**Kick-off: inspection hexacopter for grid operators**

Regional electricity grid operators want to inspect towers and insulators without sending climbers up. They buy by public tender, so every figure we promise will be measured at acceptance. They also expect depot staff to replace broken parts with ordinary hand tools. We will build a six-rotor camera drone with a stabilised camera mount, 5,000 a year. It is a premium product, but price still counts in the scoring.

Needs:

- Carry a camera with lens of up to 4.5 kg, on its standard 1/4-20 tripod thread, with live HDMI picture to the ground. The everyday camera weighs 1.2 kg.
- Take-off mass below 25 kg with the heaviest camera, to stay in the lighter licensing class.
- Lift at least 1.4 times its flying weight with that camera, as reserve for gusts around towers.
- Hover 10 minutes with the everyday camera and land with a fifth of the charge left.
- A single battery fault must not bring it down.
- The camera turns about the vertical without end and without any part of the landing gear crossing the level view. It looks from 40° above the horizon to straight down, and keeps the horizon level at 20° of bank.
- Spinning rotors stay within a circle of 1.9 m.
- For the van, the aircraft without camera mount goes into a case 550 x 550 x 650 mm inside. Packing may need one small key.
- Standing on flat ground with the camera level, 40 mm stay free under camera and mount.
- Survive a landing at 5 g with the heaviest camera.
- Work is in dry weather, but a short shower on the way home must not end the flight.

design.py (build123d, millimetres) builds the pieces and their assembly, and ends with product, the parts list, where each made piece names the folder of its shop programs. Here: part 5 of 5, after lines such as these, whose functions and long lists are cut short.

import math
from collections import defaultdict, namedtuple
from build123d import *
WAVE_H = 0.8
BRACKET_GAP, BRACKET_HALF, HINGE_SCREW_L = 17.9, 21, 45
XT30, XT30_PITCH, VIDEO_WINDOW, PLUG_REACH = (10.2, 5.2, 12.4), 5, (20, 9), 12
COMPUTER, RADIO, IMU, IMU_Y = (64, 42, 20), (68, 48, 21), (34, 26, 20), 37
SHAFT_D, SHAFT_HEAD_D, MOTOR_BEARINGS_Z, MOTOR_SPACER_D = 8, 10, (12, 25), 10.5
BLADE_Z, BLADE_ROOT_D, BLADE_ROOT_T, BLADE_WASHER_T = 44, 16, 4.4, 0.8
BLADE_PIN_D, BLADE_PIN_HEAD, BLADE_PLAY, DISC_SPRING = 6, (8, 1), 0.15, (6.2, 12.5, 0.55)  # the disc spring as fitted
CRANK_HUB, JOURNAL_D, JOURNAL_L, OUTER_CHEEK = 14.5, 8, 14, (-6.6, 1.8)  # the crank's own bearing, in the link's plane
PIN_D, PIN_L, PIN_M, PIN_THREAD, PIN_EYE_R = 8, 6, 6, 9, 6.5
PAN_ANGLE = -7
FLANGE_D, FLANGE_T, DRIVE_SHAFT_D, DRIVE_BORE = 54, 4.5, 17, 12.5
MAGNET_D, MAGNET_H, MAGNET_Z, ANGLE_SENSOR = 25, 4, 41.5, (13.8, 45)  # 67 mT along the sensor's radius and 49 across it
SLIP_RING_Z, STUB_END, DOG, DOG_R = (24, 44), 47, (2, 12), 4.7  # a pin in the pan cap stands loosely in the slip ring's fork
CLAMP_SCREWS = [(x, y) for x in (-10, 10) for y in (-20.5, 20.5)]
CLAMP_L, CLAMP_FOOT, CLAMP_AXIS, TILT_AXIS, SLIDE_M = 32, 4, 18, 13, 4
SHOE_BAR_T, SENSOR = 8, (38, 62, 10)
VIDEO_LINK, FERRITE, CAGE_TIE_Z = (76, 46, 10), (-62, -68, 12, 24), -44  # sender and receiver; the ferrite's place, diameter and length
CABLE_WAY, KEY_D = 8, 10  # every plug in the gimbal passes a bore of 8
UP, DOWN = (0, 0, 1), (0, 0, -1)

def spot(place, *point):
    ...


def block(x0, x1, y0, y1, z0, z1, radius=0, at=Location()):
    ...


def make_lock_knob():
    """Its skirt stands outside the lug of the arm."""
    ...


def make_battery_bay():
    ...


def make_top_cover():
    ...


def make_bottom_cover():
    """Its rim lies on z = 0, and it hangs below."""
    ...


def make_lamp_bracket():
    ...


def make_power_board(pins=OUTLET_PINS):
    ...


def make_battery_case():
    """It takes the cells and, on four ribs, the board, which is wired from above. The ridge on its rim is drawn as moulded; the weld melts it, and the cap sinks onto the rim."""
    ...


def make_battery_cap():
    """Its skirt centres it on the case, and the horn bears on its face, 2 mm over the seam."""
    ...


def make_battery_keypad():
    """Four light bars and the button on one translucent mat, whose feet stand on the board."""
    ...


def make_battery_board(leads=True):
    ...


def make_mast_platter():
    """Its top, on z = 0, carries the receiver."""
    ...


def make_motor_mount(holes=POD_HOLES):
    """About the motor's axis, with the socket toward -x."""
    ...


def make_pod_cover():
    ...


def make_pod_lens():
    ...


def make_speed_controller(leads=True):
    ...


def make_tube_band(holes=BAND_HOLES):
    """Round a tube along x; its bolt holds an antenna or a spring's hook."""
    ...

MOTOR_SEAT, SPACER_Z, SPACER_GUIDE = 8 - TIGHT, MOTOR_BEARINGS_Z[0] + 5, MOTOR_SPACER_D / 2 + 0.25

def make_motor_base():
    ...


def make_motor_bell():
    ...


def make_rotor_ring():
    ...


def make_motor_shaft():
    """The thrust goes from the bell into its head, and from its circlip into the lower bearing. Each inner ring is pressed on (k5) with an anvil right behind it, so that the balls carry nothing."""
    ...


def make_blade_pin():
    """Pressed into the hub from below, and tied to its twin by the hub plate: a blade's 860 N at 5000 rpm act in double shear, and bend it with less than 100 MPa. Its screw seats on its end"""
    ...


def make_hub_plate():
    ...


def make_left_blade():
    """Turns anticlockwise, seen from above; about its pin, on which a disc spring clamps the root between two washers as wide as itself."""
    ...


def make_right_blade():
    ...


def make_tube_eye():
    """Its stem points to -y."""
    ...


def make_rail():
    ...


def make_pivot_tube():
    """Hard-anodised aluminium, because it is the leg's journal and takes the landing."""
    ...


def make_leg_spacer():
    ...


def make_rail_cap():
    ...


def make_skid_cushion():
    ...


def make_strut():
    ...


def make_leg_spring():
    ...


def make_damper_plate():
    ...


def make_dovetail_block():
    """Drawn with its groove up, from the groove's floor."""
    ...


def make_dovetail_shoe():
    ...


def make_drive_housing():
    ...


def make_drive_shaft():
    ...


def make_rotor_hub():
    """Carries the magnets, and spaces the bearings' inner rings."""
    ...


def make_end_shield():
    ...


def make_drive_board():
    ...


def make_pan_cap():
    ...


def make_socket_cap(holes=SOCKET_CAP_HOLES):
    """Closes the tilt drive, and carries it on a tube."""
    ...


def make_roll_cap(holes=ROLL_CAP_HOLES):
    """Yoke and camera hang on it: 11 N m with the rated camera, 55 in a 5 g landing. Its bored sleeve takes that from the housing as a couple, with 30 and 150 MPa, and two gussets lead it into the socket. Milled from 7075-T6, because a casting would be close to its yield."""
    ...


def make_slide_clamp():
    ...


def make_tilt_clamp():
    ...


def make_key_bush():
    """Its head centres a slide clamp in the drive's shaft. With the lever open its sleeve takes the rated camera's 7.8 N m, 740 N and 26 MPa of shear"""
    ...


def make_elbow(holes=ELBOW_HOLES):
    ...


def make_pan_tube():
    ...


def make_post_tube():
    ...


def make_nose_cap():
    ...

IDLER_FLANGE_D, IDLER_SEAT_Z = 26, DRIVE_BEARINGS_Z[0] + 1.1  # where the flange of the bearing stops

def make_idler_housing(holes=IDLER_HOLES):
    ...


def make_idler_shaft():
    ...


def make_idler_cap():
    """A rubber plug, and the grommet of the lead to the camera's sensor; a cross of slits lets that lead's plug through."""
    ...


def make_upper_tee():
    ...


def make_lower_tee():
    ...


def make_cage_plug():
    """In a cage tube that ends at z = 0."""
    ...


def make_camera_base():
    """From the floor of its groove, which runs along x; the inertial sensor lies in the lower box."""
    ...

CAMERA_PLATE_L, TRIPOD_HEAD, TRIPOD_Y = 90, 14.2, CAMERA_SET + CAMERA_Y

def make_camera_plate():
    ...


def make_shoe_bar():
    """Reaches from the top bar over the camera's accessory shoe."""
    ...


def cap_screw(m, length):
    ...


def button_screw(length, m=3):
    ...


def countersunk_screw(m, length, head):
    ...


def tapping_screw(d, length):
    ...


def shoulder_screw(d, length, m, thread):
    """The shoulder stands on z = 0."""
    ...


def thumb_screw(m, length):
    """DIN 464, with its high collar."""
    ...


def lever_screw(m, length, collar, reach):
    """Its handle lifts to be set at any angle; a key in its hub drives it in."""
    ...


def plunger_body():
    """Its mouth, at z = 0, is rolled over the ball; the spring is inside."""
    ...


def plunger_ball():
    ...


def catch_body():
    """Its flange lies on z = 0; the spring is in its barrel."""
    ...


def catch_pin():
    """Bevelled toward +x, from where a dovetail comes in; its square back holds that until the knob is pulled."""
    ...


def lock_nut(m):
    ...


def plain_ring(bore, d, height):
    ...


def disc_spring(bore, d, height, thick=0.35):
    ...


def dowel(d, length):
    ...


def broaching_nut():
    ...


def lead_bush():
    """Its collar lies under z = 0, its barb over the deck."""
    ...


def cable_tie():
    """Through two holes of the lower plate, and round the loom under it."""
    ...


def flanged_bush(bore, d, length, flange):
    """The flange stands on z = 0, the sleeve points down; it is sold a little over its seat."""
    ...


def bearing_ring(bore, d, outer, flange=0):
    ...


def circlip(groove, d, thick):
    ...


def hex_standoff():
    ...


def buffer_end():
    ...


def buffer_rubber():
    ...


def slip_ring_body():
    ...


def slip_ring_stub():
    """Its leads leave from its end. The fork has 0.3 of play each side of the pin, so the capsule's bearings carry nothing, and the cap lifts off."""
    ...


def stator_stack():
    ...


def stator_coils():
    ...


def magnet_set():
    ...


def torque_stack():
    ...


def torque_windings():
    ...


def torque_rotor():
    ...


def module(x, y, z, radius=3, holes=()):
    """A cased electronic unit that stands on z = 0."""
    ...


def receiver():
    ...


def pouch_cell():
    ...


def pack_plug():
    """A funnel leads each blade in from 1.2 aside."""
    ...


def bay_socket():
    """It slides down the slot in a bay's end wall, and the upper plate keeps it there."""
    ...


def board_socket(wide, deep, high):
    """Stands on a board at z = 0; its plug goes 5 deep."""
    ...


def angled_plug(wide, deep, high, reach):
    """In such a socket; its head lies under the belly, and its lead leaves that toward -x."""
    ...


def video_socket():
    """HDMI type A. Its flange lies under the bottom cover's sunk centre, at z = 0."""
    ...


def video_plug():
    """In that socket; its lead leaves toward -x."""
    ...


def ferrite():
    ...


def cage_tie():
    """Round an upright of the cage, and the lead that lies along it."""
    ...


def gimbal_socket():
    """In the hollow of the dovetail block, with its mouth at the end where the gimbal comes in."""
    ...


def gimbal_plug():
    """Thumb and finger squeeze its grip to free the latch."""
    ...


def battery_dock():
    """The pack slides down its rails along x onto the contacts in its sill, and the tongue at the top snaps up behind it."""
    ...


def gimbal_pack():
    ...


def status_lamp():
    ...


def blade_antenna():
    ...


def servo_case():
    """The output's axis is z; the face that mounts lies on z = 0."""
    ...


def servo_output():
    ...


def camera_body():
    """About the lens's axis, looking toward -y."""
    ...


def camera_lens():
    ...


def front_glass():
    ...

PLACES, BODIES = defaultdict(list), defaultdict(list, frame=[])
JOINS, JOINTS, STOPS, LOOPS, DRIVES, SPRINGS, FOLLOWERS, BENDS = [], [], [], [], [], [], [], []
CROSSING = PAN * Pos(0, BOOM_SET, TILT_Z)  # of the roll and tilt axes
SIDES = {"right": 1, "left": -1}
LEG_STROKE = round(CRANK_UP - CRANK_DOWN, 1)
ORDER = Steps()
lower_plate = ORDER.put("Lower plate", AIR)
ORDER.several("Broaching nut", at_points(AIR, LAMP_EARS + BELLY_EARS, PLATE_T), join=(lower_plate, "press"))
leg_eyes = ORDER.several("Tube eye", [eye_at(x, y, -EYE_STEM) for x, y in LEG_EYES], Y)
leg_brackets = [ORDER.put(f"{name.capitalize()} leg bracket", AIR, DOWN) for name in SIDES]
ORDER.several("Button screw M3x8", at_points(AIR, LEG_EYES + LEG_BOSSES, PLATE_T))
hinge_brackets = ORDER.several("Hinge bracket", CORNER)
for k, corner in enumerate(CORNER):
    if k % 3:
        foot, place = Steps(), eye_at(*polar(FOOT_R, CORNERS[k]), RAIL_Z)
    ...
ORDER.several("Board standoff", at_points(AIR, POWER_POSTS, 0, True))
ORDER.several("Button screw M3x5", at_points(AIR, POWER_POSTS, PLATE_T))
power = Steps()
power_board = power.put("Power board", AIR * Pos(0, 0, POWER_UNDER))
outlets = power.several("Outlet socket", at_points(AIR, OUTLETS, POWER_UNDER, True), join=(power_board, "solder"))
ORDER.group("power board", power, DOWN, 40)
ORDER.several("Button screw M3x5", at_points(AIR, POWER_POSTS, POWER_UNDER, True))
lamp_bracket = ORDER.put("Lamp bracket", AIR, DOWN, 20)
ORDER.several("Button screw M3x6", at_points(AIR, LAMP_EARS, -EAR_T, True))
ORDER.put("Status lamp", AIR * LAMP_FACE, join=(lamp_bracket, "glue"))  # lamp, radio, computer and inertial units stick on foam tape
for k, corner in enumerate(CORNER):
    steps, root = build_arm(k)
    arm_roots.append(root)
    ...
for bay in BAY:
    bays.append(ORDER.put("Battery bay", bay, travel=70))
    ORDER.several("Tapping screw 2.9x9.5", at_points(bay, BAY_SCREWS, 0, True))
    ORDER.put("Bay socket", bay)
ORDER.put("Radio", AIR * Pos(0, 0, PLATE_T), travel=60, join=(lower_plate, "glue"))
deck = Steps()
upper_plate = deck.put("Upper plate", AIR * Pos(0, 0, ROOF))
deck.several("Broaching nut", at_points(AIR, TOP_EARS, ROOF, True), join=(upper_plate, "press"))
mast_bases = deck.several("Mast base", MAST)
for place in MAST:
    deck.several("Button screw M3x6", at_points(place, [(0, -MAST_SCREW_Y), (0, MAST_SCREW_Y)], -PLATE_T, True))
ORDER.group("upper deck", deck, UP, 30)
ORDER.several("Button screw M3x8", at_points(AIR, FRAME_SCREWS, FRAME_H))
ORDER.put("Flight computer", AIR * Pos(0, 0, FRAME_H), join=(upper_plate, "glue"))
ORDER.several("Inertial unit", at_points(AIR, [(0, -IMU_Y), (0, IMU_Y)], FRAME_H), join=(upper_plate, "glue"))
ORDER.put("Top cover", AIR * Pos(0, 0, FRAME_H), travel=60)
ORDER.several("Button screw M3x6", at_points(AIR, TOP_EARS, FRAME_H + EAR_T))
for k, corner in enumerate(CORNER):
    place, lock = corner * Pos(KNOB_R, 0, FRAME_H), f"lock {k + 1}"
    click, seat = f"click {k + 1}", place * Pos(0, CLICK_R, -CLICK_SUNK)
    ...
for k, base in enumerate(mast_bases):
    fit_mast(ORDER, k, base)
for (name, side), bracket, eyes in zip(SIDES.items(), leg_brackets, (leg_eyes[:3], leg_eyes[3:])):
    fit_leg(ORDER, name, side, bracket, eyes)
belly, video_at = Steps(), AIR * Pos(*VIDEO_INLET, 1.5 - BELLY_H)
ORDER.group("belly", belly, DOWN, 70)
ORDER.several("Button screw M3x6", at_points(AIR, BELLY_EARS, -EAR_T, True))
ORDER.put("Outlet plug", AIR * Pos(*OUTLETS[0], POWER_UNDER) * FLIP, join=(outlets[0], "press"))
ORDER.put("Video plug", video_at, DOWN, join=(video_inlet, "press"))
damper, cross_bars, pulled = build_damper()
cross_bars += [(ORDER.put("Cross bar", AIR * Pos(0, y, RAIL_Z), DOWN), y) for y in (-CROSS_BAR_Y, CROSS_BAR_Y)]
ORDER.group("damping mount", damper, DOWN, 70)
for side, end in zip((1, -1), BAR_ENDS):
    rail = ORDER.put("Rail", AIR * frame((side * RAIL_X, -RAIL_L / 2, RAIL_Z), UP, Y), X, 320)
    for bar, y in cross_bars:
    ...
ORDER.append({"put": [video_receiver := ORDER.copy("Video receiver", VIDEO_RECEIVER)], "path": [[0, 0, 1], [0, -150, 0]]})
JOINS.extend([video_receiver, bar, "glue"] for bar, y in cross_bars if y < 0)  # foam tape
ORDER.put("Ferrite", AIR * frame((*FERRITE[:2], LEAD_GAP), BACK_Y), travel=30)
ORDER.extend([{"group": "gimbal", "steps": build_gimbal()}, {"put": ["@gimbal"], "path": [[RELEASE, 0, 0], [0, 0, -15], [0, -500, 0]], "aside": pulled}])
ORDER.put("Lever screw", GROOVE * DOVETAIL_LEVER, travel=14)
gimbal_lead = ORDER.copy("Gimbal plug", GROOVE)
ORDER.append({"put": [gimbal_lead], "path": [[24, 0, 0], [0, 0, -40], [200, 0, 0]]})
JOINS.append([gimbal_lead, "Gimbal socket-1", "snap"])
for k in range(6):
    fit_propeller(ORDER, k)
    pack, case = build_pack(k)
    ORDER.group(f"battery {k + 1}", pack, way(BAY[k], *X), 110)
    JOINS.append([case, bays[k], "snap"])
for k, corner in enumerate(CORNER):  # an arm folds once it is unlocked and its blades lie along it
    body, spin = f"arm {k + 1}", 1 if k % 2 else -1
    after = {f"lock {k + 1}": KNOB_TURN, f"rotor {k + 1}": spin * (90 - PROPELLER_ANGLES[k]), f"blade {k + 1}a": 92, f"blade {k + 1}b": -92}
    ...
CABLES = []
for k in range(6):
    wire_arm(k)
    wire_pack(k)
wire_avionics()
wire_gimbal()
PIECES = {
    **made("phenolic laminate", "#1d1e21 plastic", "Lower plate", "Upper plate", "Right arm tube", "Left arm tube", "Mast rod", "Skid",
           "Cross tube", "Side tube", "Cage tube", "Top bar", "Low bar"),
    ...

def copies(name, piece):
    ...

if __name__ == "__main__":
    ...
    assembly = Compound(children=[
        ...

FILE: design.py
        *copies("Damper plate", make_damper_plate()),  # Damper plate
        *copies("Socket cap", make_socket_cap()),  # Socket cap
        *copies("Elbow", make_elbow()),  # Elbow
        *copies("Idler housing", make_idler_housing()),  # Idler housing
        *copies("Upper tee", make_upper_tee()),  # Upper tee
        *copies("Lower tee", make_lower_tee()),  # Lower tee
        *copies("Motor base", make_motor_base()),  # Motor base
        *copies("Motor bell", make_motor_bell()),  # Motor bell
        *copies("Drive housing", make_drive_housing()),  # Drive housing
        *copies("Drive shaft", make_drive_shaft()),  # Drive shaft
        *copies("Rotor hub", make_rotor_hub()),  # Rotor hub
        *copies("End shield", make_end_shield()),  # End shield
        *copies("Pan cap", make_pan_cap()),  # Pan cap
        *copies("Idler shaft", make_idler_shaft()),  # Idler shaft
        *copies("Tube eye", make_tube_eye()),  # Tube eye
        *copies("Dovetail block", make_dovetail_block()),  # Dovetail block
        *copies("Dovetail shoe", make_dovetail_shoe()),  # Dovetail shoe
        *copies("Slide clamp", make_slide_clamp()),  # Slide clamp
        *copies("Tilt clamp", make_tilt_clamp()),  # Tilt clamp
        *copies("Camera base", make_camera_base()),  # Camera base
        *copies("Camera plate", make_camera_plate()),  # Camera plate
        *copies("Shoe bar", make_shoe_bar()),  # Shoe bar
        *copies("Hub plate", make_hub_plate()),  # Hub plate
        *copies("Battery bay", make_battery_bay()),  # Battery bay
        *copies("Pod cover", make_pod_cover()),  # Pod cover
        *copies("Tube band", make_tube_band()),  # Tube band
        *copies("Left blade", make_left_blade()),  # Left blade
        *copies("Right blade", make_right_blade()),  # Right blade
        *copies("Mast platter", make_mast_platter()),  # Mast platter
        *copies("Top cover", make_top_cover()),  # Top cover
        *copies("Bottom cover", make_bottom_cover()),  # Bottom cover
        *copies("Lamp bracket", make_lamp_bracket()),  # Lamp bracket
        *copies("Battery case", make_battery_case()),  # Battery case
        *copies("Battery cap", make_battery_cap()),  # Battery cap
        *copies("Rail cap", make_rail_cap()),  # Rail cap
        *copies("Skid cushion", make_skid_cushion()),  # Skid cushion
        *copies("Nose cap", make_nose_cap()),  # Nose cap
        *copies("Cage plug", make_cage_plug()),  # Cage plug
        *copies("Idler cap", make_idler_cap()),  # Idler cap
        *copies("Power board", make_power_board()),  # Power board
        *copies("Battery board", make_battery_board()),  # Battery board
        *copies("Speed controller", make_speed_controller()),  # Speed controller
        *copies("Drive board", make_drive_board()),  # Drive board
        *copies("Strut", make_strut()),  # Strut
        *copies("Lock knob", make_lock_knob()),  # Lock knob
        *copies("Pod lens", make_pod_lens()),  # Pod lens
        *copies("Battery keypad", make_battery_keypad()),  # Battery keypad
        *copies("Rotor ring", make_rotor_ring()),  # Rotor ring
        *copies("Motor shaft", make_motor_shaft()),  # Motor shaft
        *copies("Pivot tube", make_pivot_tube()),  # Pivot tube
        *copies("Rail", make_rail()),  # Rail
        *copies("Pan tube", make_pan_tube()),  # Pan tube
        *copies("Post tube", make_post_tube()),  # Post tube
        *copies("Roll cap", make_roll_cap()),  # Roll cap
        *copies("Leg spacer", make_leg_spacer()),  # Leg spacer
        *copies("Leg spring", make_leg_spring()),  # Leg spring
        *copies("Key bush", make_key_bush()),  # Key bush
        *copies("Blade pin", make_blade_pin()),  # Blade pin
        *copies("Red motor mount", make_motor_mount()),  # Red motor mount
        *copies("Red pod cover", make_pod_cover()),  # Red pod cover
        *copies("Screw M3x8", cap_screw(3, 8)),  # Screw M3x8
        *copies("Screw M3x10", cap_screw(3, 10)),  # Screw M3x10
        *copies("Screw M3x12", cap_screw(3, 12)),  # Screw M3x12
        *copies("Screw M3x16", cap_screw(3, 16)),  # Screw M3x16
        *copies("Screw M3x20", cap_screw(3, 20)),  # Screw M3x20
        *copies("Screw M2x6", cap_screw(2, 6)),  # Screw M2x6
        *copies("Screw M4x16", cap_screw(4, 16)),  # Screw M4x16
        *copies("Button screw M3x5", button_screw(5)),  # Button screw M3x5
        *copies("Button screw M3x6", button_screw(6)),  # Button screw M3x6
        *copies("Button screw M3x8", button_screw(8)),  # Button screw M3x8
        *copies("Button screw M3x10", button_screw(10)),  # Button screw M3x10
        *copies("Button screw M3x12", button_screw(12)),  # Button screw M3x12
        *copies("Button screw M4x6", button_screw(6, 4)),  # Button screw M4x6
        *copies("Countersunk screw M3x8", countersunk_screw(3, 8, 6.7)),  # Countersunk screw M3x8
        *copies("Countersunk screw M3x12", countersunk_screw(3, 12, 6.7)),  # Countersunk screw M3x12
        *copies("Tapping screw 2.9x9.5", tapping_screw(2.9, 9.5)),  # Tapping screw 2.9x9.5
        *copies("Lock nut M3", lock_nut(3)),  # Lock nut M3
        *copies("Lock nut M4", lock_nut(4)),  # Lock nut M4
        *copies("Thrust washer", plain_ring(BLADE_PIN_D + 0.2, BLADE_ROOT_D, BLADE_WASHER_T)),  # Thrust washer
        *copies("Bearing 688 inner", bearing_ring(8, 16, False)),  # Bearing 688 inner
        *copies("Bearing 688 outer", bearing_ring(8, 16, True)),  # Bearing 688 outer
        *copies("Bearing 6802 inner", bearing_ring(15, 24, False)),  # Bearing 6802 inner
        *copies("Bearing 6802 outer", bearing_ring(15, 24, True, IDLER_FLANGE_D)),  # Bearing 6802 outer
        *copies("Bearing 6803 inner", bearing_ring(17, 26, False)),  # Bearing 6803 inner
        *copies("Bearing 6803 outer", bearing_ring(17, 26, True)),  # Bearing 6803 outer
        *copies("Dowel 8x14", dowel(JOURNAL_D, JOURNAL_L)),  # Dowel 8x14
        *copies("Dowel 2x12", dowel(*DOG)),  # Dowel 2x12
        *copies("Wave spring 5", plain_ring(5.3, 10, WAVE_H)),  # Wave spring 5
        *copies("Broaching nut", broaching_nut()),  # Broaching nut
        *copies("Cable tie", cable_tie()),  # Cable tie
        *copies("Lead bush", lead_bush()),  # Lead bush
        *copies("Loom bush", plain_ring(6, 13, 8)),  # Loom bush
        *copies("Shoulder screw 5x6", shoulder_screw(5, 6, 4, 8)),  # Shoulder screw 5x6
        *copies("Link screw", shoulder_screw(PIN_D, PIN_L, PIN_M, PIN_THREAD)),  # Link screw
        *copies("Hinge screw", shoulder_screw(5, HINGE_SCREW_L, 4, 8)),  # Hinge screw
        *copies("Thumb screw M3x10", thumb_screw(3, 10)),  # Thumb screw M3x10
        *copies("Thumb screw M4x16", thumb_screw(4, 16)),  # Thumb screw M4x16
        *copies("Lever screw", lever_screw(3, 12, 0, 19)),  # Lever screw
        *copies("Long lever screw", lever_screw(SLIDE_M, 14, 10, 30)),  # Long lever screw
        *copies("Plunger body", plunger_body()),  # Plunger body
        *copies("Plunger ball", plunger_ball()),  # Plunger ball
        *copies("Catch body", catch_body()),  # Catch body
        *copies("Catch pin", catch_pin()),  # Catch pin
        *copies("Tripod screw", countersunk_screw(6.35, 12.7, TRIPOD_HEAD)),  # Tripod screw
        *copies("Board standoff", hex_standoff()),  # Board standoff
        *copies("Cable bush", plain_ring(CABLE_WAY + 0.06, KEY_D + 0.06, 5)),  # Cable bush
        *copies("Disc spring", disc_spring(*DISC_SPRING)),  # Disc spring
        *copies("Motor spacer", plain_ring(SHAFT_D + 0.1, MOTOR_SPACER_D, MOTOR_BEARINGS_Z[1] - SPACER_Z)),  # Motor spacer

        *copies("Hinge bush", flanged_bush(5, 7, 5, 11)),  # Hinge bush
        *copies("Leg bush", flanged_bush(12, 14, 9, 20)),  # Leg bush
        *copies("Crank bush", flanged_bush(JOURNAL_D, JOURNAL_D + 2, 6, 14)),  # Crank bush
        *copies("Circlip 8", circlip(7.6, 10.4, 0.8)),  # Circlip 8
        *copies("Circlip 15", circlip(14.3, 17.8, 1)),  # Circlip 15
        *copies("Circlip 17", circlip(16.2, 19.8, 1)),  # Circlip 17
        *copies("Buffer end", buffer_end()),  # Buffer end
        *copies("Buffer rubber", buffer_rubber()),  # Buffer rubber
        *copies("Stator stack", stator_stack()),  # Stator stack
        *copies("Stator coils", stator_coils()),  # Stator coils
        *copies("Magnet set", magnet_set()),  # Magnet set
        *copies("Torque motor stack", torque_stack()),  # Torque motor stack
        *copies("Torque motor windings", torque_windings()),  # Torque motor windings
        *copies("Torque motor rotor", torque_rotor()),  # Torque motor rotor
        *copies("Encoder magnet", plain_ring(DRIVE_SHAFT_D + 0.04, MAGNET_D, MAGNET_H)),  # Encoder magnet
        *copies("Slip ring body", slip_ring_body()),  # Slip ring body
        *copies("Slip ring stub", slip_ring_stub()),  # Slip ring stub
        *copies("Servo case", servo_case()),  # Servo case
        *copies("Servo output", servo_output()),  # Servo output
        *copies("Cell", pouch_cell()),  # Cell
        *copies("Cell thermistor", block(-2, 2, 0, 0.5, -6, 6)),  # Cell thermistor
        *copies("Battery plug", pack_plug()),  # Battery plug
        *copies("Bay socket", bay_socket()),  # Bay socket
        *copies("Outlet socket", board_socket(*XT30)),  # Outlet socket
        *copies("Outlet plug", angled_plug(*XT30, PLUG_REACH)),  # Outlet plug
        *copies("Video socket", video_socket()),  # Video socket
        *copies("Video plug", video_plug()),  # Video plug
        *copies("Ferrite", ferrite()),  # Ferrite
        *copies("Video sender", module(*VIDEO_LINK)),  # Video sender
        *copies("Video receiver", module(*VIDEO_LINK)),  # Video receiver
        *copies("Cage tie", cage_tie()),  # Cage tie
        *copies("Gimbal socket", gimbal_socket()),  # Gimbal socket
        *copies("Gimbal plug", gimbal_plug()),  # Gimbal plug
        *copies("Flight computer", module(*COMPUTER)),  # Flight computer
        *copies("Inertial unit", module(*IMU)),  # Inertial unit
        *copies("Radio", module(*RADIO)),  # Radio
        *copies("Antenna", blade_antenna()),  # Antenna
        *copies("Satellite receiver", receiver()),  # Satellite receiver
        *copies("Status lamp", status_lamp()),  # Status lamp
        *copies("Gimbal controller", module(62, 48, 13, 4, CLAMP_SCREWS)),  # Gimbal controller
        *copies("Battery dock", battery_dock()),  # Battery dock
        *copies("Gimbal battery", gimbal_pack()),  # Gimbal battery
        *copies("Camera sensor", module(*SENSOR)),  # Camera sensor
        *copies("Camera body", camera_body()),  # Camera body
        *copies("Camera lens", camera_lens()),  # Camera lens
        *copies("Front glass", front_glass()),  # Front glass
    ])

    def rotors(turns):
        return {f"rotor {k + 1}": 360 * turns for k in range(6)}

    def legs(angle):
        return {f"{name} crank": angle for name in SIDES}

    product = {
        "name": "Hexacopter with three-axis camera gimbal",
        "yearly": 5000,
        "pieces": PIECES,
        "bodies": BODIES,
        "joins": JOINS,
        "joints": JOINTS,
        "stops": STOPS,
        "loops": LOOPS,
        "followers": FOLLOWERS,
        "bends": BENDS,
        "springs": SPRINGS,
        "drives": DRIVES,
        "tools": [{"on": "Camera plate-1", "at": spot(CROSSING, 0, 0, 0), "payload_kg": 4.5}],
        "balances": True,
        # Rails
        #   44.4 V: six 6S packs of 4.5 Ah, two in series and three such strings, each on two XT60 plugs of the power board; 52 A in a hover, 120 A at full thrust.
        #           Each pack has a 60 A fuse and two thermistors on its cells, and is switched by its own button; with the packs off the rotors and legs are dead.
        #           It fills the 3 mF link through 11 ohms (2.3 A) before it closes, and takes no charge while its terminals stand above its cells, so a weaker string is left alone.
        #           Each talks both ways over a data pair of its own; the computer starts the rotors only with six matched packs on, and with a string lost limits the thrust and lands.
        #   15 V, 1 A: a 100 V converter, with its own fuse, for the flight computer alone.
        #   18 V, 5 A: converter on the power board, behind a 100 V switch that opens above 56 V, with a fuse each for the two leg servos (2 A) and the outlets in the belly (3 A).
        #   12 V, 1 A: a 100 V converter, with its own fuse, for the radio alone.
        #   5 V: power unit of the flight computer, for inertial units, satellite receivers and the status lamp, whose five-way plug fits no other socket.
        #   14.4 V, 8 A: the gimbal's own battery, through its controller, for the three drive boards (1.8 A each at peak torque) and the camera's sensor; its switch cuts them.
        # Loads
        #   rotor motors 1 to 6: three phase leads from the speed controller in the pod (20 A at full thrust). A loom runs to it through the arm, from an XT30 and a signal plug
        #           at the power board's rim: two 14 AWG cores, a CAN pair (500 kbit/s, a star with 60 ohms at its centre) and a pulse line as a fallback.
        #   leg servos: three-core lead from the power board, 18 V and a pulse; their potentiometers are inside.
        #   pan, roll and tilt motors: three phase leads from the drive board behind each (2.5 A peak over its shunt, which gives 0.62 N m), whose chip reads the ring magnet.
        #           The pan board is fed through the slip ring (two ways to each pole), the roll board through pan tube and post, the tilt board through the roll shaft and the yoke.
        #   gimbal controller: 18 V from the belly and CAN from the power board's rim to the socket in the dovetail block, and from the gimbal's one plug through the slip ring.
        #   camera sensor: through roll shaft, yoke and idler, then a free loop to a tie on the cage. The camera's remote lead plugs into it.
        #   video: HDMI from the camera, in a loop under the cage, to the sender in the camera base (14.4 V from the sensor's outlet); by air to the receiver on the cross bars
        #           (18 V from the belly); HDMI to the socket in the bottom cover, and on to the radio.
        #   inertial units, satellite receivers, lamp and radio: CAN leads to the flight computer; a coaxial lead through each side arm to its antenna.
        "cables": CABLES,
        "order": ORDER,
        "show": [
            {"move": {**rotors(3), "tilt": 45, "pan": -50}, "seconds": 1.2, "steady": True},
            {"move": {**rotors(7), "tilt": 90, "pan": 130, "roll": 15}, "seconds": 1.6, "steady": True},
            {"move": {**rotors(10), "tilt": -20, "pan": -PAN_ANGLE, "roll": -15}, "seconds": 1.2, "steady": True},
            {"move": {**rotors(14), **legs(LEG_STROKE), "tilt": 0, "roll": 0}, "seconds": 1.6, "steady": True},
            {"move": {**rotors(18), **legs(0), "pan": 0}, "seconds": 1.6, "steady": True},
        ],
        # 9.5 kg of aircraft with batteries, 2.77 kg of gimbal and mount, and a camera estimated at 1.2 kg
        "spec": {"grams": 13470, "volts": 44.4, "watts": 1900, "mates": [["Tripod screw-1", "1/4-20"]],
                 "loads": [{"on": "Motor mount-1", "newtons": 50, "way": UP}, {"on": "Camera plate-1", "newtons": 44, "way": DOWN}]},  # full thrust of one rotor; the rated camera
    }
